# Coil packing gantry: product brief

**What and why**
- A research group that studies how slit steel coils are packed and stacked needs a coil packing gantry. It stands over a roller conveyor and lays spacer timbers on each coil, so that the next coil can be stacked on top.
- The group builds the stations for its own trials: 20 a year.

**Work to be done**
- Coils lie flat: eye 508 mm, outside up to 960 mm, height 100 to 280 mm, mass up to 620 kg.
- A coil may lie up to 30 mm off the middle, across the line. The station must find it before it lays a timber.
- Timbers are 40 x 40 x 360 mm and lie across the line. On either side of the eye, a timber must cover the full width of the ring.
- Payload 5 kg, for heavier test pieces of the same section, loaded one at a time.
- One timber every 15 s, and at least 15 timbers between refills.

**Fit with the line**
- The station brings its own driven rollers: top at 895 mm, 1,590 mm long, coil speed at least 0.2 m/s.
- At most 2.6 m across the line, 2.5 m along it and 3.0 m high.
- At most 700 kg without coil.
- Supplies: 400 V three-phase, 24 V and fieldbus from the line's cabinet, which has room for drives and controls; air at 6 bar through a G1/4 thread.

**Trials**
- Sensors and instruments must move along the frame without new holes.
- A fixed support for a 1 kg camera, at least 2.4 m above the floor.
- The station will move to lines with another roller height; few pieces may change.

**Safety and surroundings**
- Dry indoor hall. The line's fence and light curtain keep people off.
- Emergency stop to stop category 1 (IEC 60204-1).
- Nothing that hangs may drop when air or power fails.

## Design

**1. What the coil asks of the motions**

X runs across the line, Y along it, Z up. With the coil 30 mm off, its ring reaches 510 mm from the middle. A 360 mm timber must therefore get its centre to at least 330 mm on either side. The working travel is 800 mm. With the portal over the rollers' middle it would take the timber's centre from -465 to 335 mm, and the timber's end play would use up the 5 mm to spare on the right. So the portal stands 20 mm further right, and the centre goes from -445 to 355 mm. The rollers set the coil along Y, so the head needs no powered Y axis.

The gripper must clear a fresh timber at the top and reach a 100 mm coil at the bottom. With 20 mm of sinking after contact, that takes 370 mm before any clearance. A 400 mm cylinder would leave only 30 mm for clearance and setting, so I take 500 mm.

**2. A portal, not an arm from one side**

Carriage, head, gripper and lance come to an estimated 91 kg, or 96 kg with payload; I reckon with 100 kg. Shared evenly, that is 490 N on each of two beams.

- From one side, with the load 1,500 mm out, a beam sags 490 x 1500³ / (3 x 70,000 x 4.2 million) = 1.9 mm.
- Held at both ends over 2,020 mm it sags 490 x 2020³ / (48 x 70,000 x 4.2 million) = 0.3 mm.

The portal wins. Its beams are 80 x 120 mm; an 80 mm deep profile would sag about 0.9 mm.

The frame is slotted aluminium, 6063-T6. A welded frame of 80 x 80 x 5 steel tube weighs 11.8 kg/m against 5.2 kg/m for posts and ties and 7.1 kg/m for beams. Over 13 m that adds about 78 kg, and every new sensor would need a hole. Each post is split 700 mm above the floor, so four new legs and two new conveyor trestles suit another roller height.

**3. Moving 100 kg across in 1.3 s**

A belt straight off a 43 mm pulley would give 1.27 N m / 0.022 m = 58 N, about 0.6 m/s². A full crossing would take some 2.4 s instead of 1.3 s, and two of them would stretch 12 s of motion to over 14 s. A ball screw of 20 mm lead gives 2π x 1.27 x 0.9 / 0.020 = 359 N from the same 400 W servo, 1,077 N at peak, and 1 m/s at 3,000 rpm. I limit the drive to 2,400 rpm, or 0.8 m/s: with a core of about 17 mm, fixed at one end and supported at the other, the screw whirls at some 3,200 rpm over 1,000 mm, and 3,000 rpm would leave only 6%. Two crossings take about 0.3 s longer for it.

An in-line motor would end at X = 850 + 165 = 1,015 mm, inside the end tie at 1,010. So the motor folds back over the screw on a 1:1 toothed belt. The carriage passes 7.5 mm under it, and the screw heads in that lane are sunk.

Two size 20 rails with four blocks carry the plate. At the motor's full 3,000 rpm, should the limit fail, it holds about 60 J with the turning parts. Peak torque stops it in 60 / 1,077 = 56 mm at most, and the slow-down switches stand 60 mm ahead of the absorbers. That leaves only 4 ms for switch and drive to react, so the carriage may still reach an absorber; each takes 136 J.

**4. Lifting the head without letting it fall**

One central cylinder of 50 mm bore could lift the head, but everything would hang on one lock and the head's top would be blocked. Two cylinders stand at the ends, each between two 20 mm guide rods. At 5 bar they pull 2 x 1,649 mm² x 0.5 MPa = 1,650 N against about 480 N of head, gripper and payload. Each has a spring-applied rod lock and a pilot-operated check valve. Floating joints keep side load off the rods.

**5. Finding the coil by its eye**

A sensor beside the line sees the outside, whose diameter varies, so one reading can't give the centre. The eye is always 508 mm. A lance with a stroke of 600 mm dips into it, and a side-looking distance sensor reads the wall 36 mm above the rollers.

The lower edge of the lance's arm stands at 2,425 mm when up. A rod cylinder above it would pass 3,025 mm, over the height limit. A rodless cylinder behind the lance fits. Regulated to 2 bar it pushes 160 N, which puts 160 x 0.309 = 49 N m on a guide rated for 200. A spring-applied clamp holds it when air fails.

**6. Meeting coils of any height softly**

The tool plate floats 50 mm on four pins and springs. A sensor trips after 5 mm; at 150 mm/s the head sinks about 15 mm more before the valves shut. 30 mm remain. The springs then press with 4 x 0.4 N/mm x 33 mm = 53 N.

Two 20 mm clamps push rubber pads against a smooth fence with 157 N each. At a friction of 0.4 the pads alone hold 126 N, against 49 N of payload.

**7. Timbers from behind the bridge**

Two guides hold 20 timbers, loaded from above. The full stack ends about 2.1 m above the floor, over the rollers, so mobile steps with a platform and handrail come with each station, to be wheeled beside the line for loading, with the station stopped, since fence and light curtain keep people off while it runs; the reach from there is to be tested. A shuttle carries the lowest one 450 mm forward, and its tail bears the rest. A 280 mm coil with its timbers passes 37 mm under the bed's screws.

**8. Rollers**

Twelve chained rollers run off one 0.55 kW gear motor. It gives 110 N m / 0.05 m = 2,200 N at the rim; the coil needs about 620 x 9.81 x 0.05 = 304 N. At 45 rpm the coil moves at 0.24 m/s.

**9. Processes at 20 a year**

No piece repays a mould or die of its own.

- Profiles, tubes and flat bars: sawn, and where they need holes, drilled or tapped in jigs. In the slotted profiles only end cores are tapped; slots take the other screws.
- Trestles: steel hollow section and plate, welded.
- Plates, brackets and covers: steel, laser-cut and folded. Bends are square, but for the fence's 30° lead-in, with an inner radius equal to the thickness.
- Carriage plate, motor plate and tool plate: 6061-T6, laser-cut; the first two have seats milled afterwards.
- Bearing housings, nut bracket and slider block: milled 6061-T6.
- Risers, bearing retainer and acetal lance nose: turned.
- Guide rods and float pins: cut from hardened, chromed shaft and tapped. Float springs are coiled from stainless wire, jaw pads cut from rubber sheet.
- Bought: rails, screw, servo, cylinders, bushings, valves, sensors, cable chains, rollers, gear motor and mobile steps.

**10. Cables and air**

- Servo power and encoder cables lie in a tray on the end tie. Their plugs differ, so none fits another's socket.
- Bus and main air run under the rear beam and through a cable chain to the carriage. An upright chain takes the head's cable; its air tube hangs in a loop.
- Earth leads bond portal, tray and both conveyor channels.

**11. Assembly and service**

1. Conveyor: trestles, channels, rollers, gear motor, chains, guard.
2. Legs, posts, ties, beams and gussets; set the portal's middle 20 mm to the right of the rollers' middle, level on the foot screws and anchor.
3. Supply boxes, cable tray and air unit, then the rails: set the front one to a straightedge and the rear one to it with a dial gauge. Then the screw, stops and switches.
4. Carriage, motor, belt and cable chain.
5. Magazine and head, each built on the bench. The magazine is hung on the rear beam, the head held up under the carriage.
6. Guide rods, which go down through the bushings into the head; then lift cylinders, lance, tubes and cables.

Once the chain guard is off, its chains are opened and its axle's nut is undone, one roller lifts out alone, because its axle's free end lies in an open slot. A hatch opens the head.

**12. Check against the brief**

| Target | Verdict |
|---|---|
| Coils 100 to 280 mm high | Met; 37 mm clearance at 280 |
| Coil 30 mm off, full ring covered | Met by calculation: after 5 mm for the timber's end play, 355 - 330 - 5 = 20 mm remain for gauging errors on the right and 445 - 330 - 5 = 110 mm on the left; to be tested |
| 5 kg payload | Met by calculation; grip to be tested |
| Timber every 15 s | About 12 s of motion; valve delays to be tested |
| 15 timbers | Met, 20 |
| Roller top, length and coil speed | Met: 895 mm, 1,590 mm, 0.24 m/s |
| 2.6 x 2.5 x 3.0 m | Met: 2.36 x 2.21 x 2.67 m |
| 700 kg | Estimated at 595 to 624 kg; to be weighed |
| Supplies | Met: 24 V, 6 bar, G1/4; servo drive with a transformer to 200 V, roller inverter and safety relay go into the line's cabinet |
| Instruments without new holes | Met on the slotted frame |
| Camera above 2.4 m | Met; the mast ends at 2.66 m, and the camera clamps round its tube |
| Other roller height | Met with four legs and two trestles |
| Stop category 1 | Designed in: brake, then remove torque; to be tested |
| Nothing drops | Missed for the timber. Lift and lance have locks. The lance's holds 600 N; the force of the lift's isn't set yet, and each must be ordered to hold the 480 N alone. But the timber hangs on air trapped behind a check valve, which leaks away in time. Before release both clamps need closing springs that hold 5 kg without air: at least 49 / (2 x 0.4) = 61 N each, or 123 N with a twofold reserve. A 20 mm clamp opens with only 236 mm² x 0.5 MPa = 118 N, so that reserve takes a larger bore. Springs, bore and their room on the tool plate have to be worked out, then tested |

What stays open:

- The lance has no breakaway. The interlock, rollers running only with the lance up, must keep coils from striking it, and has to be tested. The carriage needs the same interlock, which isn't laid down yet.
- The rails lie on raw extrusion, so their truth depends on careful setting. It is to be gauged over the full travel, and the rails shimmed where they are out.
- An unbraked end stop pushes the portal with about 60 J / 0.025 m = 2.4 kN, and only gussets and feet resist sway across the line. Whether they, the post splices and the anchors bear that must be worked out, and bracing added if they don't.
- The screw turns at up to 2,400 rpm over about 1,000 mm between bearings, three quarters of its reckoned whirling speed; to be tested, and slowed further if it shakes.

The model doesn't have the mobile steps or the clamps' closing springs and larger bore yet.

design.py (build123d, millimetres) builds the pieces and their assembly, and ends with product, the parts list, where each made piece names the folder of its shop programs. Its other words: bodies: what moves as one, the first standing still; joins: how the copies of a body hold; joints: a tree, each at 0 in the pose drawn; stops: copies that meet at the end of a range; loops: pins that close a linkage; couples: gears, screws, belts and cables; followers: pushed along until they touch; springs: their two ends; cables: drawn only; order: each copy with the way it comes from, and how far; show: about six seconds of the product at work; stands: false if it is held, hung or bolted down; mounted: what a wall, door or bench holds; yearly: how many are made in a year; spec: the ratings, loads, sizes and flows of such a product; drives: what moves each axis; tools: tool points with their payload; unit: two parts of one bought reducer or screw. Part 1 of 5:

FILE: design.py
"""Coil packing gantry: a portal of slotted aluminium over a roller conveyor, which lays spacer timbers on slit coils.

X runs along the bridge, Y along the conveyor. A servo and a ball screw traverse the carriage, two air cylinders lift the
yellow head on four guide rods, and a rodless cylinder dips a lance into the coil's eye to gauge where the coil lies.
A shuttle brings one timber at a time from the magazine behind the bridge to the two clamps under the head.
"""
import math
from collections import defaultdict, namedtuple
from itertools import groupby

from build123d import *


RIGHT, BACK, UP = Vector(1, 0, 0), Vector(0, 1, 0), Vector(0, 0, 1)
LEFT, FRONT, DOWN = -RIGHT, -BACK, -UP
BOTH = (-1, 1)
CUT = Mode.SUBTRACT

# Threads and fasteners. Screws in metal that have no lock nut go in with medium thread locker.
PITCH = {3: 0.5, 4: 0.7, 5: 0.8, 6: 1, 8: 1.25, 10: 1.5, 12: 1.75}
CORE = {3: 2.5, 4: 3.3, 5: 4.2, 6: 5, 8: 6.8, 12: 10.2}
CLEAR = {3: 3.4, 4: 4.5, 5: 5.5, 6: 6.6, 8: 9, 10: 11, 12: 13.5}
CAP_HEAD = {3: (5.5, 2.5), 4: (7, 3), 5: (8.5, 4), 6: (10, 5), 8: (13, 6)}  # diameter, key
BUTTON_HEAD = {3: (5.7, 1.65, 2), 4: (7.6, 2.2, 2.5), 5: (9.5, 2.75, 3)}  # diameter, height, key
HEX_HEAD = {10: 6.4, 12: 7.5}
FLATS = {5: 8, 6: 10, 8: 13, 10: 16, 12: 18, 16: 24, 25: 32}
LOCK_NUT = {5: (4.7, 6.2), 6: (5.2, 7), 8: (6.8, 9.2), 10: (8.4, 11.4), 12: (10.8, 14.4), 16: (14.8, 19.6)}  # height of the hexagon, and in all
CLINCH = {4: (5.4, 7.9), 5: (6.4, 8.7)}  # shank, body
PORT_D, PORT_PITCH = 13.16, 1.337  # ISO 228 G1/4

# Slotted profile: 40 grid, slot 8
GRID, POST, BEAM_H = 40, 80, 120
SLOT = [(4.1, 1), (4.1, -4.3), (10, -4.3), (10, -6.8), (4.6, -12.2)]  # half a slot, from the face
SLOT_NUT, SLOT_NUT_L = [(3.9, -3.3), (3.9, -4.3), (6.9, -4.3), (6.9, -6.5), (4.5, -10.8)], 20  # rolls in through the opening
VOID_ARM = [(13.5, 13.5), (13.5, 26.2), (7.5, 32.2), (7.5, 37.5)]  # half an arm of the cross-shaped void
VOID_WEB = 3

# Portal
FRAME_X, FRAME_Y = 1090, 400  # outer faces
TOP = 1650
BEAM_Z = TOP - BEAM_H
POST_X, POST_Y = FRAME_X - POST / 2, FRAME_Y - POST / 2
INNER_Y = FRAME_Y - POST
OUTER_SLOT_Y = FRAME_Y - GRID / 2
SPLICE_Z, LOW_TIE_Z = 700, 770
PLATE_T = 5
FOOT, FOOT_T, ANCHOR_X, JACK_Y, JACK_L = (160, 100), 10, 60, 32, 40  # anchors and levelling screws
GUSSET_W, GUSSET_H, MAST_GUSSET_W = 330, 345, 345
GUSSET_POST_ROWS = (160, 325)
MAST_X, MAST_W, MAST_WALL = -570, 30, 2.5
MAST_TOP = 2660
MAST_Y = -FRAME_Y + MAST_W / 2
BRACE_LOW, BRACE_HIGH, BRACE_FLAT = 25, 230, 50  # the sloping edge over the bridge
BRACE_HOLES = [(108, -10), (138, -10)]
MAST_BOLTS, SLEEVE_D = (65, 135, 205), 8
CORNER_W, CORNER_H = 200, 240
CORNER_SLOT_HOLES = [(u, v) for u in (140, 180) for v in (20, 60)] + [(20, 220), (60, 220)]
CORNER_CORE_HOLES = [(20, 20), (60, 20)]
JOINER_L = 160
JOINER_HOLES = [(u, v) for u in (20, 60) for v in (20, JOINER_L - 20)]
BRACKET_HOLE = 55

# Traverse: size 20 rails, a 20 x 20 ball screw, a 1:1 HTD belt and a 400 W servo with brake
WORKING, OVERRUN, ABSORBER_STROKE = (-750, 50), 15, 25  # the carriage meets a shock absorber 15 beyond its working travel
TRAVERSE = (WORKING[0] - OVERRUN - ABSORBER_STROKE, WORKING[1] + OVERRUN + ABSORBER_STROKE)
RAIL_Y, RAIL_X0, RAIL_L, RAIL_PITCH, RAIL_END, RAIL_H = 340, -1000, 1840, 60, 20, 17.5
RAIL_HOLES = range(RAIL_END, RAIL_L, RAIL_PITCH)
RAIL_SECTION = [(10, 0), (10, 5), (7.5, 7.5), (7.5, 10), (10, 12.5), (10, 15.5), (8, RAIL_H)]
RAIL_SEAT = 9
RUNNER_XS, RUNNER_H, RUNNER_GRID, RUNNER_THREAD = (-160, 690), 30, (36, 32), 6  # HGH20CA
SCREW_Y, SCREW_Z, LEAD = -275, 1590, 20
SCREW_OFF = INNER_Y + SCREW_Y  # from the beam's inner face
BEARING_D, BEARING_W, JOURNAL_D, SHOULDER_D = 32, 9, 15, 26  # 7002 and 6002, seat H7
HOUSING_H, HOUSING_GRIP, DOWEL_D, DOWEL_L, DOWEL_OUT = 110, 40, 8, 16, 4  # a dowel keys each housing to the beam's middle slot
FIXED_X, FIXED_T, FIXED_REACH, FIXED_SEAT = 850, 40, 42, 20  # outer face, thickness, from the axis to the free side, depth
THRUST_X = FIXED_X - FIXED_SEAT + 2 * BEARING_W  # outer face of the thrust bearings
RETAINER_D, RETAINER_T, RETAINER_SPIGOT, RETAINER_BORE, RETAINER_GRID = 52, 5, 2.5, 25, 30  # its spigot bears on the outer rings before its flange seats
LOOSE_X, LOOSE_T, LOOSE_REACH, LOOSE_SEAT = -175, 25, 25, 16
LOOSE_BEARING_X = LOOSE_X + 5
NUT_X, NUT_D, NUT_FLANGE_T, NUT_GRID = 695, 39, 10, (25, 43.3)  # four holes on a circle of 50
NUT_BRACKET_W, NUT_BRACKET_T, NUT_BRACKET_DROP, NUT_BRACKET_GRID = 60, 40, 32, (20, 36)
PULLEY_TEETH, PULLEY_D, PULLEY_W, BELT_L, BELT_W, BELT_BACK = 28, 43.4, 20, 425, 15, 1.7
BELT_CENTRES = (BELT_L - 5 * PULLEY_TEETH) / 2
MOTOR_Z = SCREW_Z + BELT_CENTRES
MOTOR_PILOT, MOTOR_GRID, MOTOR_FLANGE_T = 50, 49.5, 8  # 60 flange, bolt circle 70
MOTOR_L, ENCODER_L = 135, 30
POWER_SOCKET, ENCODER_SOCKET = (-12, 50, -85), (16, 46, -132)  # M17 and M12
MOTOR_PLATE_W, MOTOR_PLATE_T, MOTOR_PLATE_END, MOTOR_PLATE_GRID = 86, 8, 36, (64, 40)
PULLEY_X = FIXED_X + 11
GUARD_T, GUARD_DEPTH, GUARD_SCREWS = 1.5, 42, (85, BELT_CENTRES)
GUARD_X = FIXED_X + 38
STOP, STOP_GRID, STOP_Y, STOP_Z = (100, 80, 30), (70, GRID), -60, TOP - POST / 2  # the blow presses each block onto its end tie
ABSORBER_D, ABSORBER_L, ABSORBER_ROD = 25, 120, 8  # M25 x 1.5
STRIKER, STRIKER_GRID = (50, 40, 85), (30, 20)
STRIKER_XS = [s * (FRAME_X - POST - ABSORBER_L - STRIKER[0] / 2) - end for s, end in zip(BOTH, TRAVERSE)]
SLOW_AHEAD, LIMIT_AHEAD, SWITCH_HOLE = 60, 10, 12  # where the switches trip, ahead of the absorbers; the carriage plate passes 4 above them
HOME_STAND, HOME_T, HOME_Z = (70, 32, 185), 3, 1810  # its sensor gives the servo its reference, on a guide rod at the end of working travel

# Carriage
DECK_Z0, DECK_T = TOP + RUNNER_H, 15
DECK_Z = DECK_Z0 + DECK_T
DECK_X, DECK_Y = (-205, 745), (-365, 385)
SWITCH_XS = [edge + end + s * (OVERRUN - ahead) for s, edge, end in zip(BOTH, DECK_X, WORKING) for ahead in (SLOW_AHEAD, LIMIT_AHEAD)]
WINDOW_X, RIB_Y, WINDOW_BACK = (-65, 605), -100, 310
WINDOWS = [(WINDOW_X, (-240, -142)), ((125, WINDOW_X[1]), (RIB_Y, WINDOW_BACK)), ((WINDOW_X[0], 95), (60, WINDOW_BACK))]
HEAD_X, ROD_SPAN, ROD_Y, CYLINDER_Y = 285, 830, 190, 40
LIFT_XS = [HEAD_X + s * ROD_SPAN / 2 for s in BOTH]
ROD_SPOTS = [(x, s * ROD_Y) for x in LIFT_XS for s in BOTH]
ROD_D, ROD_L = 20, 975
HOME_X = LIFT_XS[1] + WORKING[1]
BUSHING_D, BUSHING_GRID, BUSHING_FLANGE_T = 32, 30.4, 8  # LMK20L, bolt circle 43
BUSHING_PLAY = 0.2  # the bushings are aligned on their rods before their flanges are tightened
RISER_D, RISER_H, RISER_PILOT, RISER_PILOT_H = 88, 70, 50, 4
MANIFOLD, MANIFOLD_AT, MANIFOLD_HOLES = (190, 60, 45), (-55, -315), [(-87, 0), (87, 0)]
MANIFOLD_PORTS, MANIFOLD_PORT_Z = [-49 + 15 * k for k in range(9)], 30
MANIFOLD_FEEDS, MANIFOLD_PILOTS, MANIFOLD_FEED_Z, MANIFOLD_SOCKET, FITTING_L = (-18, 0, 18), (-41, 34, 80), 14, 15, 14
VALVE_XS = {"Lift valve": -62, "Lock valve": -28, "Lance valve": 58}
VALVE_COIL, VALVE_H, VALVE_HOLES = 15, 22, [(-10, -18), (10, 18)]
REGULATORS, REGULATOR_H, REGULATOR_HOLES, REGULATOR_PORT = [(150, -280), (200, -280)], 22, [(-15, -12), (15, 12)], 25
NODE, NODE_AT, NODE_HOLES = (214, 45, 32), (332, -339), [(-97, -12), (97, -12)]
NODE_SOCKETS, NODE_SOCKET_Z, PLUG_L, POWER_PLUG_L = [26 * (k - 3.5) for k in range(8)], 14, 30, 55

# Lift cylinders: ISO 15552, bore 50, stroke 500, with a rod lock and an extended rod
LIFT = (-130, 370)
CYLINDER_Z = DECK_Z + RISER_H
CYLINDER_W, CYLINDER_GRID, CYLINDER_BORE, SPIGOT_D = 65, 46.5, 50, 40
LOCK_L, CAP_L, CAP_GRIP, PISTON_L, LOCK_PORT_Z = 124, 30, 23, 46, 30
BARREL_Z0 = LOCK_L + CAP_L
BARREL_Z1 = BARREL_Z0 + PISTON_L + LIFT[1] - LIFT[0]
PISTON_Z = BARREL_Z0 - LIFT[0]
SEAL_GROOVES, BAND_GROOVE, MAGNET_GROOVE = [(5, 41, 5), (36, 41, 5)], (13, 46, 10), (27, 40, 5)  # start, root diameter, width
ROD_SEAL, ROD_BUSH, CAP_SEAL = (-25, 30, 8), (-15, 24, 25), (51, 56, 1.6)  # start, diameter, width; inside, outside, depth
SEAL_SQUEEZE, CAP_CORD = 0.7, 2
PORT_ZS = (BARREL_Z0 - CAP_L / 2, BARREL_Z1 + CAP_L / 2)
ELBOW_OFF, ELBOW_L, PILOT_L = 14, 24, 20
TUBE_D, TUBE_GRIP = 8, 12
GROOVE, GROOVE_OFF, REED_L = 5, 14, 28
REED_LIFTS = (LIFT[1], 200)  # left: high enough for the shuttle; right: the height for travel, slid to suit the coil

# Lance
LANCE = (-600, 0)
LANCE_X, LANCE_W, LANCE_WALL, LANCE_TIP_Z = 65, 30, 2, 1470
TIP_L, TIP_STUD = 30, 12  # rubber
NOSE_L, NOSE_PLUG, NOSE_SCREW, NOSE_THREAD = 45, 22, 13, 30
NOSE_SENSOR, NOSE_WINDOW, NOSE_WINDOW_D, GAUGE_L = 24, 31, 8, 70  # the sensor looks sideways, at the wall of the eye
NOSE_Z = LANCE_TIP_Z + TIP_L
LANCE_Z = NOSE_Z + NOSE_L
HOLDER_Z, HOLDER_W, HOLDER_L = 2267, 40, 230
LANCE_L = HOLDER_Z - LANCE_Z
TENON_W, TENON_L, TENON_SCREWS, LANCE_CABLE_HOLE = 25.6, 50, (12, 37), 75
ARM_X, ARM_Z, ARM_L, ARM_H = LANCE_X + HOLDER_W / 2, 2425, 325, 210
ARM_HOLDER_ZS = (2441, 2481)
UPRIGHT_X, UPRIGHT_Y, UPRIGHT_L = 50, 375, MAST_TOP - DECK_Z
RODLESS_Y, RODLESS_W, RODLESS_H, RODLESS_END, RODLESS_FOOT = UPRIGHT_Y - POST / 2, 52, 67, 125, 12  # bore 32
SLIDER_Z, SLIDER_GRID = 2490, (30, 70)
RODLESS_Z, RODLESS_L = SLIDER_Z + LANCE[0] - RODLESS_END, 2 * RODLESS_END - LANCE[0]
RODLESS_PORTS = [(-RODLESS_W / 2, y, CAP_L / 2) for y in (-39, -15)]
RODLESS_RAIL, RODLESS_BRAKE_W = (6, 12), 20  # the ball guide's rail, and the clamping unit that grips it
RODLESS_BRAKE_PORT = (-RODLESS_W / 2 - RODLESS_BRAKE_W - FITTING_L, -35, 0)
SLIDER_BLOCK_T, SLIDER_BLOCK_H, SLIDER_BLOCK_ARM = 25, 90, 18

# Work
ROLLER_TOP = 895
COIL_X, COIL_D, COIL_EYE, COIL_H = -20, 960, 508, 155
TIMBER_L, TIMBER_W = 360, 40
TIMBER_Z = ROLLER_TOP + COIL_H

# Head
HEAD_L, HEAD_W, HEAD_Z0, HEAD_Z1 = 660, 460, 1072, 1268
COVER_T, WALL_T, WALL_FLANGE = 1.5, 2, 28
NOTCH_W, NOTCH_H = 105, 40
SHUTTLE_NOTCH = (340, 32)  # in the rear wall
COVER_SCREW_IN, COVER_SCREW_YS = 17, (-170, 0, 170)
LANCE_WAY, LANCE_WAY_Y, GROMMET_HOLE, EYE_CABLE_HOLE = 50, (-25, 29), 16, 6.4
HATCH_X, HATCH_L, HATCH_W, HATCH_H, HATCH_BRIM, HATCH_GRID = 270, 260, 200, 24, 22, (200, 226)
BULKHEAD_AT, SLACK_R = (260, -60), 40
BAR_Z, BAR_H, BAR_REACH, BAR_BOLT_Z, BAR_BOLT_YS = 1160, 45, 115, 1192, (-110, 0, 110)
BAR_TOP = BAR_Z + PLATE_T
ROD_OFF = (ROD_SPAN - HEAD_L) / 2
SUPPORT_HOLE, SUPPORT_T = 24, 8  # SHF20
COUPLER_H, COUPLER_STUD, ROD_THREAD, ROD_ENGAGED = 75, 28, 32, 20  # M16 x 1.5
EYE_X, EYE_Z, EYE_L, EYE_REACH = 115, 1089, 80, 26  # bracket of the coil sensor
EYE_SCREW_XS, EYE_SCREW_Z, EYE_SENSOR_HOLES, EYE_SENSOR_T = (-25, 3), 18, [(-12, -17), (12, -17)], 8

# Gripper, on a sprung tool plate
FLOAT = (-40, 10)
CLAMP_OPEN, CLAMP_STROKE, CLAMP_BORE = 25, 30, 20
CLAMP_RANGE = (CLAMP_OPEN - CLAMP_STROKE, CLAMP_OPEN)
PRESS_BLOCK, PRESS_HOLE = (60, 30, 20), 18
TOOL_Z, TOOL_T, TOOL_L, TOOL_Y = TIMBER_Z + TIMBER_W + PRESS_BLOCK[2], 10, 380, (-90, 135)
TOOL_TOP = TOOL_Z + TOOL_T
TOOL_WINDOW, TOOL_WINDOW_Y = (100, 80), 70
PIN_D, PIN_SPOTS = 12, [(s * 170, y) for s in BOTH for y in (-74, 115)]
TRAY_T, TRAY_W, TRAY_H, TRAY_TOP = 3, 290, 39, TOOL_TOP + 50
TRAY_Z = TRAY_TOP - TRAY_T
BUSH_D, BUSH_BELOW, BUSH_ABOVE, BUSH_FLANGE, BUSH_HOLES = 21, 25, 32, (26, 42, 6), [(0, -16), (0, 16)]  # LMHC12LUU, from the flange's underside
PIN_L = TRAY_TOP + BUSH_ABOVE - FLOAT[0] - TOOL_TOP
CUSHION_H, CUSHION_GRIP, STOP_WASHER = TRAY_TOP - BUSH_BELOW - FLOAT[1] - TOOL_TOP, 0.4, (6.4, 18, 1.6)  # ISO 7093
SPRING_D, SPRING_WIRE, SPRING_FREE, SPRING_COILS = 26, 1.6, 100, 10
SPRING_L = TRAY_Z - TOOL_TOP
CLAMP_XS = (-100, 100)
PAD, PAD_Z, PAD_SQUEEZE = (80, 25, 4), TIMBER_Z + 14, 0.3
JAW_Y, JAW_Z, JAW_H = TIMBER_W / 2 - PAD_SQUEEZE + PAD[2], TIMBER_Z + 5, 53
JAW_HOLE_X, JAW_HOLE_Z = 15, 1099
CLAMP, CLAMP_PLATE_T, CLAMP_GRID = (83, 67, 36), 10, (32, 40)
CLAMP_Y = JAW_Y + PLATE_T + CLAMP_PLATE_T + CLAMP_OPEN
CLAMP_PORT_X = 10
FENCE_L, FENCE_T, FENCE_W, FENCE_FLAT = 280, 3, 38, 39
FLARE, FLARE_L = 30, 15  # leads in a timber that lies up to 8 too far forward
FENCE_HOLES = [(x, -45) for x in (-120, 0, 120)]
# The touch sensor trips after 5 of the 50 of float. In the 100 ms until the check valves shut, the head sinks 15 more.
TOUCH_AT, TOUCH_Z, SENSOR_L, TOUCH_TRIP, TOUCH_RUN_ON = (60, -72), TRAY_TOP - 20, 45, 5, 15
HEAD_VALVE, HEAD_VALVE_AT, HEAD_VALVE_HOLES = (76, 56, 64), (0, 75), [(-44, 0), (44, 0)]
HEAD_VALVE_PORTS, HEAD_VALVE_PORT_Z, LUG_T = (-27, -9, 9, 27), 52, 5
HUB, HUB_AT, HUB_HOLES, HUB_SOCKETS = (30, 140, 20), (250, 20), [(0, -76), (0, 76)], [28 * k for k in range(-2, 3)]

# Magazine: two guides behind the rear beam hold a stack of timbers, and a shuttle carries the lowest one forward
NEST_Z, STACK, STACK_W, STACK_END_PLAY, GATE_H = 1310, 20, 50, 5, 45  # a coil 300 high passes under bed and shuttle with its timbers on
STACK_Y = FRAME_Y + BRACKET_HOLE
GUIDE_X, GUIDE_FLANGE = TIMBER_L / 2 + STACK_END_PLAY + PLATE_T, 30  # outer faces, from the head's middle
GUIDE_Z, GUIDE_L = NEST_Z + GATE_H, STACK * TIMBER_W - GATE_H
BED_BOLT_ZS, STOCK_SENSOR_Z, HANGER_ZS = (NEST_Z + 65, NEST_Z + 125), NEST_Z + 4.5 * TIMBER_W, (BEAM_Z + GRID / 2, TOP - GRID / 2)
SHUTTLE_STROKE, SHUTTLE_W, SHUTTLE_T, SHUTTLE_Y, SHUTTLE_Z = 450, 304, 3, (268, 940), NEST_Z - 20
POCKET_Y, POCKET_LIP, POCKET_SHOULDER = (428, 482), 10, 36  # the shoulder pushes one timber, and its top bears the rest meanwhile
WING_X, WING_Y, WING_H = 240, 296, 36
SHUTTLE_RAIL_Y, SHUTTLE_RAIL_L, SHUTTLE_RUNNER_YS = 292, 640, (340, 420)
BED_Y, BED_Z, BED_H, BED_CORNER = (298, STACK_Y + STACK_W / 2 + PLATE_T), SHUTTLE_Z - RUNNER_H - PLATE_T, 195, 105
PUSHER_BORE, PUSHER_ROD, PUSHER_CAP, PUSHER_PISTON, PUSHER_FOOT = 25, 10, 26, 18, 25  # ISO 6432
PUSHER_L = 2 * PUSHER_CAP + PUSHER_PISTON + SHUTTLE_STROKE
PUSHER_X, PUSHER_Y, PUSHER_HOLES = GUIDE_X + PLATE_T + PUSHER_FOOT, 345, [(-20, 23), (20, 23)]
PUSHER_OUTLETS, PUSHER_GROOVE_Y = [(28, 20, -PUSHER_CAP / 2), (28, 0, 20 + PUSHER_CAP / 2 - PUSHER_L)], 16.5
MAGAZINE_HUB_X, SHUTTLE_VALVE, SHUTTLE_VALVE_HOLES, SHUTTLE_VALVE_PORTS = 660, (30, 100, 30), [(0, -56), (0, 56)], (-35, -15, 10)

# Cable chains: an upright one for the lift, and one that lies behind the rear beam for the traverse
LINK_PITCH, LINK_H, LINK_W, LINK_CHEEK, LINK_PIN, LINK_TURN = 50, 35, 50, 3, 10, 30
LINK_INNER = LINK_W / 2 - LINK_CHEEK - 0.2  # outside of the inner cheeks
CHAIN_HOLES, CHAIN_BASE_T, CHAIN_FOOT_H, CHAIN_WAY = [(-27, -16), (-27, 16)], 4, 52, 22
Chain = namedtuple("Chain", "name angles bends ways pins")


def chain_from(name, foot, heading, out, back):
    """Runs out from its foot, turns half round and runs back; out and back count links."""
    angles = [heading] * out + list(range(heading + LINK_TURN, heading + 180, LINK_TURN)) + [heading + 180] * back
    ways = [RIGHT.rotate(Axis.Y, -angle) for angle in angles]
    pins = [Vector(foot) + ways[0] * CHAIN_FOOT_H + sum(ways[:k], Vector()) * LINK_PITCH for k in range(len(ways) + 1)]
    return Chain(name, angles, [b - a for a, b in zip([heading, *angles], angles)], ways, pins)


CHAIN_X, CHAIN_Y = 645, -200
LIFT_CHAIN = chain_from("link", (CHAIN_X, CHAIN_Y, DECK_Z), 90, 3, 12)
CHAIN_END_X, CHAIN_END_H = LIFT_CHAIN.pins[-1].X, LIFT_CHAIN.pins[-1].Z - HEAD_Z1
TOW_X, TOW_Y, TOW_Z, TOW_BASE, TOW_HOLES = -100, 445, 1750, (38, 338, 384), [(25, 350), (25, 372)]
BRIDGE_CHAIN = chain_from("bridge link", (TOW_X, TOW_Y, TOW_Z), 180, 9, 3)
TROUGH_END = BRIDGE_CHAIN.pins[-1] + RIGHT * CHAIN_END_H
TROUGH_Z, TROUGH_L, TROUGH_W, TROUGH_H, TROUGH_LIP = 1541, 610, 78, 62, 35
TROUGH_WALL_L, TROUGH_SETBACK, TROUGH_SCREWS, CHAIN_GROMMET_HOLE = 325, 16, (35, 165, 295), 19  # it stands back from the gusset

# Supply: signals and servo power each have a box of their own at the right rear post, the conveyor's mains one under the gear motor
BOX, BOX_X, BOX_Z, BOX_HOLES = (148, 70, 140), POST_X + 84, 1120, [(-64, -12), (-64, 152)]
BOX_SOCKETS, BOX_LOW_SOCKET = [*[(x, y) for y in (22, 50) for x in (-56, -28, 0, 28)], (56, 22)], (31, 32, 0)
POWER_BOX, POWER_BOX_Z, POWER_BOX_HOLES, POWER_BOX_EARTHS = (70, 60, 120), 1250, [(-20, -12), (20, 132)], (35, 85)
ISOLATOR, ISOLATOR_X, ISOLATOR_HOLES, ISOLATOR_GLAND, ISOLATOR_EARTH = (90, 80, 80), -740, [(0, -50), (0, 50)], (69, 0, -50), (-20, -40, -50)
INLET_D = 20  # M20 x 1.5
DUCT, DUCT_HOLES, DUCT_EARTH = (88, 460, 32), [(-20, -190), (20, 190)], (200, 20)
CLIP_H, CLIP_LANE, CLIP_LIFT = 10, 9, 4  # a clip holds a cable on either side of its screw
INNER_SLOT_Y, UPRIGHT_SLOT_Y = INNER_Y + GRID / 2, UPRIGHT_Y + GRID / 2
BEAM_CLIP_XS, POST_CLIP_Z, UPRIGHT_CLIP_ZS, ARM_CLIP = (-200, 70, 340, 610), 1190, (1800, 2095), (200, 15)
EARTH_ZS, CHANNEL_EARTH_Z, CHANNEL_EARTH, LUG_END = (1150, 880), 60, (30, -170), (18, 0, 3)
AIR_UNIT_Z, AIR_UNIT_HOLE, AIR_INLET, AIR_OUTLETS, AIR_SOCKET = 990, 72, (95, 32, 0), [(-62, 32, 40), (-44, 32, 40)], (68, 32, 42)

# Conveyor bay
LINE_X = -20  # the rollers' middle: the portal stands 20 to its right, so that the head reaches a coil that lies 30 to the right
ROLLER_D, ROLLER_L, ROLLER_PITCH = 100, 1590, 165.1  # 13 chain pitches
ROLLER_Z = ROLLER_TOP - ROLLER_D / 2
ROLLER_YS = [ROLLER_PITCH * (k - 4.5) for k in range(12)]  # one bay of the line
SIDE_X, SIDE_Y, SIDE_Z, SIDE_H, SIDE_FLANGE = 860, (-855, 1350), 700, 190, 60
# A nut holds each axle to the left channel. Its other end lies in an open slot, so that one roller lifts out alone.
AXLE_D, AXLE_STUB, AXLE_END, AXLE_SLOT, AXLE_TILT = 25, 25, SIDE_X + 6, 26, 4
AXLE_PLATE = (64, 30, 3)
SPROCKET_D, SPROCKET_TEETH, SPROCKET_T, SPROCKET_HUB, SPROCKET_ROWS = 61.8, 14, 7, 42, (18, 44)  # ISO 606 08B
SPROCKET_PITCH_D, CHAIN_PLATE_H, CHAIN_INNER_W, CHAIN_OUTER_W = 57.1, 11.8, 7.75, 17  # over its pins; a connecting link needs 3.7 more
COMB_X, COMB_W, COMB_H, COMB_GAP = -ROLLER_L / 2 - 2, 57, 184, SPROCKET_HUB + 6  # the chains' guard
COMB_SCREW_X, COMB_SLOT = -(ROLLER_L + sum(SPROCKET_ROWS)) / 2, 2  # between the two rows, in slots along the channel
SKIRT_Z, SKIRT_H, SKIRT_SCREW_Z = SIDE_Z + 8, 85, 40
TRESTLE_X, TRESTLE_YS, TRESTLE_TUBE, TRESTLE_TIE_Z = 822, (-588, 840), (50, 100, 3), 250
TRESTLE_PLATE, TRESTLE_HOLE, TRESTLE_TIE = (70, 190, 8), 76, (60, 60, 3)
TRESTLE_LEG_L, TRESTLE_TIE_L = SIDE_Z - 2 * TRESTLE_PLATE[2], 2 * TRESTLE_X - TRESTLE_TUBE[0]
GEARMOTOR_X, GEARMOTOR_H, GEARMOTOR_GRID, GEARMOTOR_FOOT = -710, 75, (90, 130), 12
GEARMOTOR_Z = SIDE_Z + GEARMOTOR_H
GEARMOTOR_Y = ROLLER_YS[-1] + math.sqrt(ROLLER_PITCH**2 - (ROLLER_Z - GEARMOTOR_Z) ** 2)
WHEELS = [*[(y, ROLLER_Z) for y in ROLLER_YS], (GEARMOTOR_Y, GEARMOTOR_Z)]
GEARMOTOR_GLAND, SHELF_L = (155, 90, 11), 225


# Features

Drilled = namedtuple("Drilled", "at way d depth thread thread_depth pitch flat", defaults=(0, 0, 0, False))


def plain(mouth, way, d, depth):
    return Drilled(Vector(mouth), way, d, depth)


def counterbore(mouth, way, d, depth):
    return Drilled(Vector(mouth), way, d, depth, flat=True)


def tapped(mouth, way, m, depth, through=False, fine=None):
    pitch = fine or PITCH[m]
    return Drilled(Vector(mouth), way, m - fine if fine else CORE[m], depth + (0 if through else math.ceil(3 * pitch)), m, depth, pitch)


def at(point, up=UP, ahead=None):
    """The place whose z points up and whose x points ahead."""
    return Location(Plane(origin=point, x_dir=ahead, z_dir=up))


def four(x, y, grid):
    return [(x + a * grid[0] / 2, y + b * grid[1] / 2) for a in BOTH for b in BOTH]


def around(centre, offsets):
    return [(centre[0] + x, centre[1] + y) for x, y in offsets]


def level(points, z, x=0):
    return [(p[0] + x, p[1], z) for p in points]


def span(size, middle=0):
    return middle - size / 2, middle + size / 2


def whole(half):
    return [*half, *[(-x, y) for x, y in reversed(half)]]


def block(xs, ys, zs, mode=Mode.ADD):
    with Locations((sum(xs) / 2, sum(ys) / 2, sum(zs) / 2)):
        Box(abs(xs[1] - xs[0]), abs(ys[1] - ys[0]), abs(zs[1] - zs[0]), mode=mode)


def boss(d, length, way, *starts, mode=Mode.ADD):
    with Locations(*[at(start, way) for start in starts]):
        Cylinder(d / 2, length, align=(Align.CENTER, Align.CENTER, Align.MIN), mode=mode)


def bore(d, depth, way, *mouths):
    boss(d, depth, way, *mouths, mode=CUT)


def drill(holes):
    for hole, alike in groupby(holes, lambda hole: hole._replace(at=None)):
        mouths = [other.at for other in alike]
        bore(hole.d, hole.depth, hole.way, *mouths)
        if hole.thread:
            bore(hole.thread, hole.thread_depth, hole.way, *mouths)


def prism(outline, length, plane=Plane.XY, radius=0, mode=Mode.ADD):
    with BuildSketch(plane) as sketch:
        Polygon(*outline, align=None)
        if radius:
            fillet(sketch.vertices(), radius)
    extrude(sketch.sketch, length, dir=plane.z_dir, mode=mode)


def slab(xs, ys, zs, radius, mode=Mode.ADD):
    prism([(xs[0], ys[0]), (xs[1], ys[0]), (xs[1], ys[1]), (xs[0], ys[1])], zs[1] - zs[0], Plane.XY.offset(zs[0]), radius, mode)


def hexagon(flats, z0, z1, mode=Mode.ADD):
    with BuildSketch(Plane.XY.offset(z0)) as sketch:
        RegularPolygon(flats / 2, 6, major_radius=False)
    extrude(sketch.sketch, z1 - z0, mode=mode)


def turned(outline, mode=Mode.ADD):
    """Revolves an outline of (diameter, z) about z."""
    with BuildSketch(Plane.XZ) as sketch:
        Polygon(*[(d / 2, z) for d, z in outline], align=None)
    revolve(sketch.sketch, Axis.Z, mode=mode)


def fold(corner, out, rise, length, height, t):
    """A square bend of inner radius t with its flange. corner is the middle of the outer mould line."""
    with BuildSketch(Plane(origin=corner, x_dir=out, z_dir=out.cross(rise))) as sketch:
        with BuildLine():
            CenterArc((-2 * t, 2 * t), 2 * t, -90, 90)
            Polyline((0, 2 * t), (0, height), (-t, height), (-t, 2 * t))
            CenterArc((-2 * t, 2 * t), t, -90, 90)
            Line((-2 * t, t), (-2 * t, 0))
        make_face()
    extrude(sketch.sketch, length / 2, both=True)


def flare(edge, out, rise, length, angle, leg, t):
    """A shallow bend of inner radius t with its leg. edge is the middle of the line where the outer face begins to bend."""
    with BuildSketch(Plane(origin=edge, x_dir=out, z_dir=out.cross(rise))) as sketch:
        with BuildLine():
            outer, inner = (CenterArc((0, 2 * t), r, -90, angle) for r in (2 * t, t))
            Polyline(outer @ 1, outer @ 1 + outer % 1 * leg, inner @ 1 + outer % 1 * leg, inner @ 1)
            Line(inner @ 0, outer @ 0)
        make_face()
    extrude(sketch.sketch, length / 2, both=True)


def pan(length, width, end_h, side_h, t):
    """A sheet on z = 0 with four flanges up and relieved corners."""
    block(span(length - 4 * t), span(width - 6 * t), (0, t))
    block(span(length - 6 * t), span(width - 4 * t), (0, t))
    for s in BOTH:
        fold((s * length / 2, 0, 0), RIGHT * s, UP, width - 6 * t, end_h, t)
        fold((0, s * width / 2, 0), BACK * s, UP, length - 6 * t, side_h, t)


def box_tube(w, h, wall, zs):
    slab(span(w), span(h), zs, wall)
    block(span(w - 2 * wall), span(h - 2 * wall), zs, CUT)


def slotted_section(w, h):
    arm = whole(VOID_ARM)[:-1]
    cross = [(x * c - y * s, x * s + y * c) for c, s in ((1, 0), (0, 1), (-1, 0), (0, -1)) for x, y in arm]
    with BuildSketch() as section:
        RectangleRounded(w, h, 3)
        with GridLocations(0, GRID, 1, h // GRID - 1):
            Polygon(*cross, align=None, mode=CUT)
        if h > w:
            Rectangle(GRID, VOID_WEB)
        for turn, side, across in ((0, w, h), (90, h, w), (180, w, h), (270, h, w)):
            with Locations(Rot(0, 0, turn) * Pos(0, across / 2)), GridLocations(GRID, 0, side // GRID, 1):
                Polygon(*whole(SLOT), align=None, mode=CUT)
        with GridLocations(GRID, GRID, w // GRID, h // GRID):
            Circle(CORE[8] / 2, mode=CUT)
        with GridLocations(w - 10, h - 10, 2, 2):
            Rectangle(5, 5, mode=CUT)
    return section.sketch


def gusset_holes(width):
    return [(u, v) for u in (20, 60) for v in GUSSET_POST_ROWS] + [(u, v) for u in (20, width - 17) for v in (20, BEAM_H - 20)]


def housing_bolts(reach, thickness):
    mouths = [(reach, s * GRID, -thickness / 2) for s in BOTH]
    depth = reach + SCREW_OFF
    return [counterbore(p, LEFT, 15, depth - HOUSING_GRIP) for p in mouths] + [plain(p, LEFT, CLEAR[8], depth) for p in mouths]


def dowel_hole(thickness):
    return plain((-SCREW_OFF, 0, -thickness / 2), RIGHT, DOWEL_D, DOWEL_L - DOWEL_OUT + 2)


# Holes that are drilled and tapped, in each piece's own coordinates

CORES = four(0, 0, (GRID, GRID))
BEAM_HOLES = [tapped((u - POST / 2, BEAM_H / 2 - v, z), way, 8, 20) for u, v in CORNER_CORE_HOLES for z, way in ((0, UP), (2 * FRAME_X, DOWN))]
END_HOLES = [tapped((x, y, 0), UP, 8, 24) for x, y in CORES]
FOOT_HOLES, FOOT_SINK = [plain((x, y, 0), UP, CLEAR[8], FOOT_T) for x, y in CORES], 18
JACK_HOLES = [tapped((s * ANCHOR_X, s * JACK_Y, FOOT_T), DOWN, 12, FOOT_T, True) for s in BOTH]
MAST_HOLES = [plain((0, s * MAST_W / 2, z), FRONT * s, d, MAST_WALL) for s, d in zip(BOTH, (CLEAR[5], SLEEVE_D + 0.5)) for z in MAST_BOLTS]
STOP_HOLES = [*[plain((*p, STOP[2]), DOWN, CLEAR[8], STOP[2]) for p in four(0, 0, STOP_GRID)], tapped((0, 0, STOP[2]), DOWN, ABSORBER_D, STOP[2], True, fine=1.5)]
STRIKER_HOLES = [tapped((*p, 0), DOWN, 8, 24) for p in four(0, 0, STRIKER_GRID)]
RETAINER_BOLTS = four(0, 0, (RETAINER_GRID,) * 2)
RETAINER_HOLES = [plain((*p, RETAINER_SPIGOT + RETAINER_T), DOWN, CLEAR[4], RETAINER_T) for p in RETAINER_BOLTS]
FIXED_HOLES = [
    *[tapped((*p, 0), DOWN, 6, 15) for p in four(0, 0, MOTOR_PLATE_GRID)],
    *[tapped((*p, 0), DOWN, 4, 9) for p in RETAINER_BOLTS],
    *housing_bolts(FIXED_REACH, FIXED_T),
]
LOOSE_HOLES = housing_bolts(LOOSE_REACH, LOOSE_T)
NUT_BRACKET_HOLES = [
    *[tapped((x, y, 0), DOWN, 5, 13) for x, y in four(0, 0, NUT_GRID)],
    *[tapped((x, DECK_Z0 - SCREW_Z, z), FRONT, 6, 15) for z, x in four(-NUT_BRACKET_T / 2, 0, NUT_BRACKET_GRID)],
]
MOTOR_HOLES = [tapped((x, y, MOTOR_PLATE_T), DOWN, 5, MOTOR_PLATE_T, True) for x, y in four(0, BELT_CENTRES, (MOTOR_GRID,) * 2)]
MOTOR_EDGE_HOLES = [tapped((s * MOTOR_PLATE_W / 2, y, MOTOR_PLATE_T / 2), LEFT * s, 4, 11) for s in BOTH for y in GUARD_SCREWS]
RUNNER_BOLTS = [p for x in RUNNER_XS for s in BOTH for p in four(x, s * RAIL_Y, RUNNER_GRID)]
BRACKET_BOLTS = four(NUT_X - NUT_BRACKET_T / 2, SCREW_Y, NUT_BRACKET_GRID)
BUSHING_BOLTS = [p for x, y in ROD_SPOTS for p in four(x, y, (BUSHING_GRID,) * 2)]
CYLINDER_HOLES = four(0, 0, (CYLINDER_GRID,) * 2)
CYLINDER_BOLTS = [p for x in LIFT_XS for p in around((x, CYLINDER_Y), CYLINDER_HOLES)]
UPRIGHT_BOLTS = around((UPRIGHT_X, UPRIGHT_Y), CORES)
STRIKER_BOLTS = [p for x in STRIKER_XS for p in four(x, STOP_Y, STRIKER_GRID)]
TOW_BOLTS = around((TOW_X, 0), TOW_HOLES)
REGULATOR_BOLTS = [p for spot in REGULATORS for p in around(spot, REGULATOR_HOLES)]
RUNNER_SINK, BRACKET_SINK = 8.2, 6.5
DECK_HOLES = [
    *[counterbore((*p, DECK_Z), DOWN, 11, RUNNER_SINK) for p in RUNNER_BOLTS],
    *[counterbore((*p, DECK_Z), DOWN, 11, BRACKET_SINK) for p in BRACKET_BOLTS],
    *[plain((*p, DECK_Z), DOWN, CLEAR[5], DECK_T) for p in RUNNER_BOLTS],
    *[plain((*p, DECK_Z), DOWN, CLEAR[6], DECK_T) for p in BRACKET_BOLTS],
    *[plain((*p, DECK_Z), DOWN, CLEAR[8], DECK_T) for p in CYLINDER_BOLTS + UPRIGHT_BOLTS + STRIKER_BOLTS],
    *[tapped((*p, DECK_Z), DOWN, 5, DECK_T, True) for p in BUSHING_BOLTS + TOW_BOLTS + around(MANIFOLD_AT, MANIFOLD_HOLES)],
    *[tapped((*p, DECK_Z), DOWN, 4, DECK_T, True) for p in REGULATOR_BOLTS + around(NODE_AT, NODE_HOLES) + around((CHAIN_X, CHAIN_Y), CHAIN_HOLES)],
]
DECK_SEATS = [(x, y, BUSHING_D + BUSHING_PLAY) for x, y in ROD_SPOTS] + [(x, CYLINDER_Y, RISER_PILOT) for x in LIFT_XS]
RISER_HOLES = [plain((x, y, RISER_H), DOWN, CLEAR[8], RISER_H) for x, y in CYLINDER_HOLES]
ROD_HOLES = [tapped((0, 0, 0), UP, 8, 18)]
PIN_HOLES = [tapped((0, 0, 0), UP, 6, 14), tapped((0, 0, PIN_L), DOWN, 6, 14)]
SLIDER_BLOCK_HOLES = [
    *[plain((x, y, 0), DOWN, CLEAR[6], SLIDER_BLOCK_T) for x, y in four(0, 0, SLIDER_GRID)],
    *[tapped((ARM_X - UPRIGHT_X, s * SLIDER_BLOCK_ARM, -SLIDER_BLOCK_T / 2), LEFT, 8, 18) for s in BOTH],
]
HOLDER_HOLES = [
    *[tapped((z - HOLDER_Z, 0, HOLDER_W / 2), DOWN, 8, 18) for z in ARM_HOLDER_ZS],
    *[tapped((-z, 0, TENON_W / 2), DOWN, 5, 13) for z in TENON_SCREWS],
]
LANCE_HOLES = [
    *[plain((LANCE_W / 2, 0, LANCE_L - z), LEFT, CLEAR[5], LANCE_WALL) for z in TENON_SCREWS],
    plain((LANCE_W / 2, 0, NOSE_SCREW), LEFT, CLEAR[3], LANCE_WALL),
    plain((0, LANCE_W / 2, LANCE_L - LANCE_CABLE_HOLE), FRONT, GROMMET_HOLE, LANCE_WALL),
]
NOSE_HOLES = [
    tapped((TENON_W / 2, 0, NOSE_L + NOSE_SCREW), LEFT, 3, 9, True),
    plain((LANCE_W / 2, 0, NOSE_WINDOW), LEFT, NOSE_WINDOW_D, 12),
]
PRESS_HOLES = [tapped((s * PRESS_HOLE, 0, 0), DOWN, 5, 13) for s in BOTH]
CLAMP_BOLTS = [p for x in CLAMP_XS for p in four(x, CLAMP_Y + CLAMP[1] / 2, CLAMP_GRID)]
PRESS_BOLTS = [(x + s * PRESS_HOLE, 0) for x in CLAMP_XS for s in BOTH]
TOOL_HOLES = [
    *[plain((*p, TOOL_T), DOWN, CLEAR[5], TOOL_T) for p in CLAMP_BOLTS + PRESS_BOLTS],
    *[plain((*p, TOOL_T), DOWN, CLEAR[6], TOOL_T) for p in PIN_SPOTS],
    *[tapped((*p, TOOL_T), DOWN, 6, TOOL_T, True) for p in FENCE_HOLES],
    tapped((0, 0, TOOL_T), DOWN, 12, TOOL_T, True, fine=1),
]
BUSH_BOLTS = [p for spot in PIN_SPOTS for p in around(spot, BUSH_HOLES)]
TRAY_HOLES = [tapped((*p, 0), UP, 4, TRAY_T, True) for p in BUSH_BOLTS]
GUIDE_HOLES = [
    *[tapped((z - GUIDE_Z, 0, 0), UP, 8, PLATE_T, True) for z in BED_BOLT_ZS + HANGER_ZS],
    tapped((STOCK_SENSOR_Z - GUIDE_Z, 0, 0), UP, 12, PLATE_T, True, fine=1),
]
BED_RUNNER_BOLTS = [p for y in SHUTTLE_RUNNER_YS for p in four(0, y, RUNNER_GRID[::-1])]
BED_HOLES = [tapped((GUIDE_X + PLATE_T, PUSHER_Y - ahead, NEST_Z - BED_Z + up), LEFT, 6, PLATE_T, True) for up, ahead in PUSHER_HOLES]
SHUTTLE_HOLES = [tapped((0, SHUTTLE_RAIL_Y + y, 0), UP, 5, SHUTTLE_T, True) for y in range(RAIL_END, SHUTTLE_RAIL_L, RAIL_PITCH)]
TOW_CHAIN_HOLES = [tapped((0, TOW_Y + y, TOW_Z - DECK_Z + z), RIGHT, 4, WALL_T, True) for z, y in CHAIN_HOLES]
TROUGH_HOLES = [tapped((WALL_T, TOW_Y - FRAME_Y + y, TROUGH_END.Z - TROUGH_Z - z), LEFT, 4, WALL_T, True) for z, y in CHAIN_HOLES]
EYE_HOLES = [tapped((*p, 0), UP, 3, WALL_T, True) for p in EYE_SENSOR_HOLES]
SHELF_HOLES = [
    *[tapped((*p, TRESTLE_PLATE[2]), DOWN, 8, TRESTLE_PLATE[2], True) for p in four(SIDE_X + GEARMOTOR_X, 0, GEARMOTOR_GRID)],
    *[tapped((*p, TRESTLE_PLATE[2]), DOWN, 5, TRESTLE_PLATE[2], True) for p in around((SIDE_X + ISOLATOR_X, 0), ISOLATOR_HOLES)],
]
COMB_BOLTS = [(COMB_SCREW_X, y + ROLLER_PITCH / 2) for y in ROLLER_YS]
SKIRT_BOLTS = [y for _, y in COMB_BOLTS[::2]]
LEFT_CHANNEL_HOLES = [
    *[tapped((SIDE_X + x, y, SIDE_H), DOWN, 5, PLATE_T, True) for x, y in COMB_BOLTS],
    tapped((CHANNEL_EARTH[0], GEARMOTOR_Y + CHANNEL_EARTH[1], 0), UP, 5, PLATE_T, True),
]
RIGHT_CHANNEL_HOLES = [tapped((0, INNER_SLOT_Y, CHANNEL_EARTH_Z), LEFT, 5, PLATE_T, True)]
LEAD_IN, REAM_STOCK = 0.5, 0.3


def seat(x, y, z, d, depth):
    """A bored seat that opens upward, with its lead-in."""
    bore(d, depth, DOWN, (x, y, z))
    with Locations((x, y, z - LEAD_IN / 2)):
        Cone(d / 2, d / 2 + LEAD_IN, LEAD_IN, mode=CUT)


def dowel_seat(thickness):
    """A reamed hole that ends in the drill's point."""
    hole = dowel_hole(thickness)
    pilot = hole.d - REAM_STOCK
    drill([hole])
    with Locations(at(hole.at + hole.way * hole.depth, hole.way)):
        Cone(pilot / 2, 0, 0.3 * pilot, align=(Align.CENTER, Align.CENTER, Align.MIN), mode=CUT)


# Portal


def make_beam():
    with BuildPart() as beam:
        extrude(slotted_section(POST, BEAM_H), 2 * FRAME_X)
        drill(BEAM_HOLES)
    return beam.part


def make_post():
    with BuildPart() as post:
        extrude(slotted_section(POST, POST), BEAM_Z - SPLICE_Z)
    return post.part


def make_leg():
    with BuildPart() as leg:
        extrude(slotted_section(POST, POST), SPLICE_Z - FOOT_T)
        drill(END_HOLES)
    return leg.part


def make_tie():
    with BuildPart() as tie:
        extrude(slotted_section(POST, POST), 2 * INNER_Y)
    return tie.part


def make_foot_plate():
    with BuildPart() as foot:
        slab(span(FOOT[0]), span(FOOT[1]), (0, FOOT_T), 10)
        bore(CLEAR[12], FOOT_T, UP, *[(s * ANCHOR_X, 0) for s in BOTH])
        with Locations(*[at(hole.at, DOWN) for hole in FOOT_HOLES]):
            CounterSinkHole(CLEAR[8] / 2, FOOT_SINK / 2, counter_sink_angle=90)
        drill(JACK_HOLES)
    return foot.part


def make_joining_plate():
    with BuildPart() as plate:
        slab((0, POST), (0, JOINER_L), (0, PLATE_T), 3)
        bore(CLEAR[8], PLATE_T, UP, *JOINER_HOLES)
    return plate.part


def make_corner_plate():
    with BuildPart() as plate:
        prism([(0, 0), (CORNER_W, 0), (CORNER_W, POST), (POST, POST), (POST, CORNER_H), (0, CORNER_H)], PLATE_T, radius=3)
        bore(CLEAR[8], PLATE_T, UP, *CORNER_SLOT_HOLES, *CORNER_CORE_HOLES)
    return plate.part


def make_gusset():
    with BuildPart() as gusset:
        prism([(0, 0), (GUSSET_W, 0), (GUSSET_W, BEAM_H), (POST, GUSSET_H), (0, GUSSET_H)], PLATE_T, radius=3)
        bore(CLEAR[8], PLATE_T, UP, *gusset_holes(GUSSET_W))
    return gusset.part


def make_mast_gusset():
    mast = FRAME_X + MAST_X
    edge = mast + MAST_W / 2
    brace = [(0, -BRACE_LOW), (edge - BRACE_FLAT, -BRACE_HIGH), (edge, -BRACE_HIGH), (edge, 0)]
    with BuildPart() as gusset:
        prism([*brace, (MAST_GUSSET_W, 0), (MAST_GUSSET_W, BEAM_H), (POST, GUSSET_H), (0, GUSSET_H)], PLATE_T, radius=3)
        bore(CLEAR[8], PLATE_T, UP, *gusset_holes(MAST_GUSSET_W), *BRACE_HOLES)
        bore(CLEAR[5], PLATE_T, UP, *[(mast, -z) for z in MAST_BOLTS])
    return gusset.part


def angle_bracket(width):
    rows = span(width - GRID)
    with BuildPart() as bracket:
        block((2 * PLATE_T, POST), span(width), (0, PLATE_T))
        fold((0, 0, 0), LEFT, UP, width, POST, PLATE_T)
        bore(CLEAR[8], PLATE_T, UP, *[(BRACKET_HOLE, y) for y in rows])
        bore(CLEAR[8], PLATE_T, RIGHT, *[(0, y, BRACKET_HOLE) for y in rows])
    return bracket.part


def make_tie_bracket():
    return angle_bracket(POST)


def make_mast():
    with BuildPart() as mast:
        box_tube(MAST_W, MAST_W, MAST_WALL, (0, MAST_TOP - TOP))
        drill(MAST_HOLES)
    return mast.part


def make_cable_tray():
    width, length, height = DUCT
    with BuildPart() as tray:
        block(span(width - 4 * GUARD_T), span(length), (0, GUARD_T))
        for s in BOTH:
            fold((s * width / 2, 0, 0), RIGHT * s, UP, length, height, GUARD_T)
        bore(CLEAR[5], GUARD_T, UP, *DUCT_HOLES)
        bore(CLEAR[5], GUARD_T, LEFT, (width / 2, *DUCT_EARTH))
    return tray.part


def make_chain_trough():
    """Its origin lies on the beam's rear face, under the wall that takes the chain's fixed end."""
    t, end = WALL_T, -2 * WALL_T
    with BuildPart() as trough:
        block((-TROUGH_L, end), (TROUGH_SETBACK, TROUGH_W - 2 * t), (0, t))
        block((-TROUGH_WALL_L, end), (2 * t, TROUGH_SETBACK), (0, t))
        block((end, -t), span(LINK_W, TOW_Y - FRAME_Y), (0, t))
        fold(((end - TROUGH_WALL_L) / 2, 0, 0), FRONT, UP, TROUGH_WALL_L + end, TROUGH_H, t)
        fold(((end - TROUGH_L) / 2, TROUGH_W, 0), BACK, UP, TROUGH_L + end, TROUGH_LIP, t)
        fold((t, TOW_Y - FRAME_Y, 0), RIGHT, UP, LINK_W, TROUGH_H, t)
        bore(CLEAR[5], t, BACK, *[(-x, 0, BEAM_Z + BEAM_H / 2 - TROUGH_Z) for x in TROUGH_SCREWS])
        bore(CHAIN_GROMMET_HOLE, t, RIGHT, (0, TOW_Y - FRAME_Y, TROUGH_END.Z - TROUGH_Z))
        drill(TROUGH_HOLES)
    return trough.part


# Magazine


def make_magazine_bracket():
    return angle_bracket(BEAM_H)


def make_magazine_guide():
    """Takes the timbers' ends. Its lower edge is the gate, under which only the lowest timber passes."""
    t, width = PLATE_T, STACK_W + 2 * PLATE_T
    with BuildPart() as guide:
        block((0, GUIDE_L), span(width - 4 * t), (0, t))
        for s in BOTH:
            fold((GUIDE_L / 2, s * width / 2, 0), BACK * s, UP, GUIDE_L, GUIDE_FLANGE, t)
        drill(GUIDE_HOLES)
    return guide.part

def make_magazine_bed():
    t, half, front = PLATE_T, GUIDE_X + PLATE_T, BED_Y[0]
    with BuildPart() as bed:
        block(span(2 * half - 4 * t), BED_Y, (0, t))
        for s in BOTH:
            fold((s * half, sum(BED_Y) / 2, 0), RIGHT * s, UP, BED_Y[1] - front, BED_H, t)
        prism([(front, BED_H - BED_CORNER), (front + BED_CORNER, BED_H), (front, BED_H)], 2 * half, Plane.YZ.offset(-half), mode=CUT)
        bore(CLEAR[5], t, UP, *BED_RUNNER_BOLTS)
        bore(CLEAR[8], 2 * half, RIGHT, *[(-half, STACK_Y, z - BED_Z) for z in BED_BOLT_ZS])
        drill(BED_HOLES)
    return bed.part


def make_shuttle():
    """A channel with a pocket in both flanges, which pass outside the clamps, and a wing for its cylinder."""
    t, half, (front, back), start = SHUTTLE_T, SHUTTLE_W / 2, SHUTTLE_Y, WING_Y + SHUTTLE_T
    floor = NEST_Z - SHUTTLE_Z
    lip, top = floor + POCKET_LIP, floor + POCKET_SHOULDER
    with BuildPart() as shuttle:
        block(span(SHUTTLE_W - 4 * t), (front + 2 * t, back), (0, t))
        block((0, WING_X), (front + 2 * t, WING_Y), (0, t))
        fold(((WING_X - half + 2 * t) / 2, front, 0), FRONT, UP, WING_X + half - 2 * t, WING_H, t)
        for s in BOTH:
            fold((s * half, (start + back) / 2, 0), RIGHT * s, UP, back - start, top, t)
        prism([(start, lip), (POCKET_Y[0] - 3, lip), (POCKET_Y[0], lip - 5), (POCKET_Y[0], floor), (POCKET_Y[1], floor),
               (POCKET_Y[1], top - 6), (POCKET_Y[1] + 10, top), (start, top)], SHUTTLE_W, Plane.YZ.offset(-half), mode=CUT)
        bore(CLEAR[10], t, BACK, (PUSHER_X, front, floor))
        drill(SHUTTLE_HOLES)
    return shuttle.part


# Traverse


def make_stop_block():
    with BuildPart() as stop:
        block(span(STOP[0]), span(STOP[1]), (0, STOP[2]))
        drill(STOP_HOLES)
    return stop.part


def make_striker():
    with BuildPart() as striker:
        block(span(STRIKER[0]), span(STRIKER[1]), (-STRIKER[2], 0))
        drill(STRIKER_HOLES)
    return striker.part


def make_sensor_stand():
    """Its origin lies on the front beam's upper outer edge."""
    t, (width, reach, height) = HOME_T, HOME_STAND
    with BuildPart() as stand:
        block(span(width), (2 * t, reach), (0, t))
        fold((0, 0, 0), FRONT, UP, width, height, t)
        bore(CLEAR[5], t, UP, *[(x, GRID / 2) for x in span(GRID)])
        bore(12.5, t, BACK, (0, 0, HOME_Z - TOP))
    return stand.part


def make_fixed_housing():
    with BuildPart() as housing:
        slab((-SCREW_OFF, FIXED_REACH), span(HOUSING_H), (-FIXED_T, 0), 3)
        bore(SHOULDER_D, FIXED_T, DOWN, (0, 0))
        seat(0, 0, 0, BEARING_D, FIXED_SEAT)
        drill(FIXED_HOLES)
        dowel_seat(FIXED_T)
    return housing.part


RETAINER_OUTLINE = [(BEARING_D - 1.1, 0), (BEARING_D - 0.1, LEAD_IN), (BEARING_D - 0.1, RETAINER_SPIGOT), (RETAINER_D, RETAINER_SPIGOT),
                    (RETAINER_D, RETAINER_SPIGOT + RETAINER_T)]


def make_bearing_retainer():
    with BuildPart() as retainer:
        turned([(RETAINER_BORE, 0), *RETAINER_OUTLINE, (RETAINER_BORE, RETAINER_SPIGOT + RETAINER_T)])
        drill(RETAINER_HOLES)
    return retainer.part


def make_end_housing():
    with BuildPart() as housing:
        slab((-SCREW_OFF, LOOSE_REACH), span(HOUSING_H), (-LOOSE_T, 0), 3)
        bore(SHOULDER_D, LOOSE_T, DOWN, (0, 0))
        seat(0, 0, 0, BEARING_D, LOOSE_SEAT)
        drill(LOOSE_HOLES)
        dowel_seat(LOOSE_T)
    return housing.part


def make_nut_bracket():
    with BuildPart() as bracket:
        slab(span(NUT_BRACKET_W), (-NUT_BRACKET_DROP, DECK_Z0 - SCREW_Z), (-NUT_BRACKET_T, 0), 3)
        seat(0, 0, 0, NUT_D, NUT_BRACKET_T)
        drill(NUT_BRACKET_HOLES)
    return bracket.part


def make_motor_plate():
    """Slides on its slots, clear of the bearing retainer, to tension the belt."""
    with BuildPart() as plate:
        slab(span(MOTOR_PLATE_W), (-MOTOR_PLATE_END, BELT_CENTRES + MOTOR_PLATE_END), (0, MOTOR_PLATE_T), 4)
        with BuildSketch():
            Circle(RETAINER_D / 2 + 1.5)
            with GridLocations(*MOTOR_PLATE_GRID, 2, 2):
                SlotCenterToCenter(2, CLEAR[6], rotation=90)
        extrude(amount=MOTOR_PLATE_T, mode=CUT)
        seat(0, BELT_CENTRES, MOTOR_PLATE_T, MOTOR_PILOT, MOTOR_PLATE_T)
        drill(MOTOR_HOLES + MOTOR_EDGE_HOLES)
    return plate.part


def make_belt_guard():
    width = MOTOR_PLATE_W + 2 * GUARD_T
    with BuildPart() as guard:
        pan(BELT_CENTRES + 2 * (MOTOR_PLATE_END + GUARD_T + 0.5), width, GUARD_DEPTH - 5, GUARD_DEPTH, GUARD_T)
        block((-BELT_CENTRES, (HOUSING_H - BELT_CENTRES) / 2 + 5), span(width), (GUARD_DEPTH - 5, GUARD_DEPTH), CUT)  # clears the housing
        bore(CLEAR[4], width, BACK, *[(x - BELT_CENTRES / 2, -width / 2, GUARD_X - FIXED_X - MOTOR_PLATE_T / 2) for x in GUARD_SCREWS])
    return guard.part


# Carriage and lance


def make_carriage_plate():
    (x0, x1), (y0, y1), (tab0, tab1), tab_y = DECK_X, DECK_Y, span(POST + 20, UPRIGHT_X), UPRIGHT_Y + POST / 2 + 3
    (ear0, ear1), ear_x = span(STRIKER[1] + 20, STOP_Y), STRIKER_XS[1] + STRIKER[0] / 2
    with BuildPart() as plate:
        prism([(x0, y0), (x1, y0), (x1, ear0), (ear_x, ear0), (ear_x, ear1), (x1, ear1), (x1, y1),
               (tab1, y1), (tab1, tab_y), (tab0, tab_y), (tab0, y1), (x0, y1)], DECK_T, Plane.XY.offset(DECK_Z0), 8)
        for xs, ys in WINDOWS:
            slab(xs, ys, (DECK_Z0, DECK_Z), 20, CUT)
        slab(span(LANCE_WAY, LANCE_X), LANCE_WAY_Y, (DECK_Z0, DECK_Z), 6, CUT)  # catches the lance when it is knocked
        for x, y, d in DECK_SEATS:
            seat(x, y, DECK_Z, d, DECK_T)
        drill(DECK_HOLES)
    return plate.part
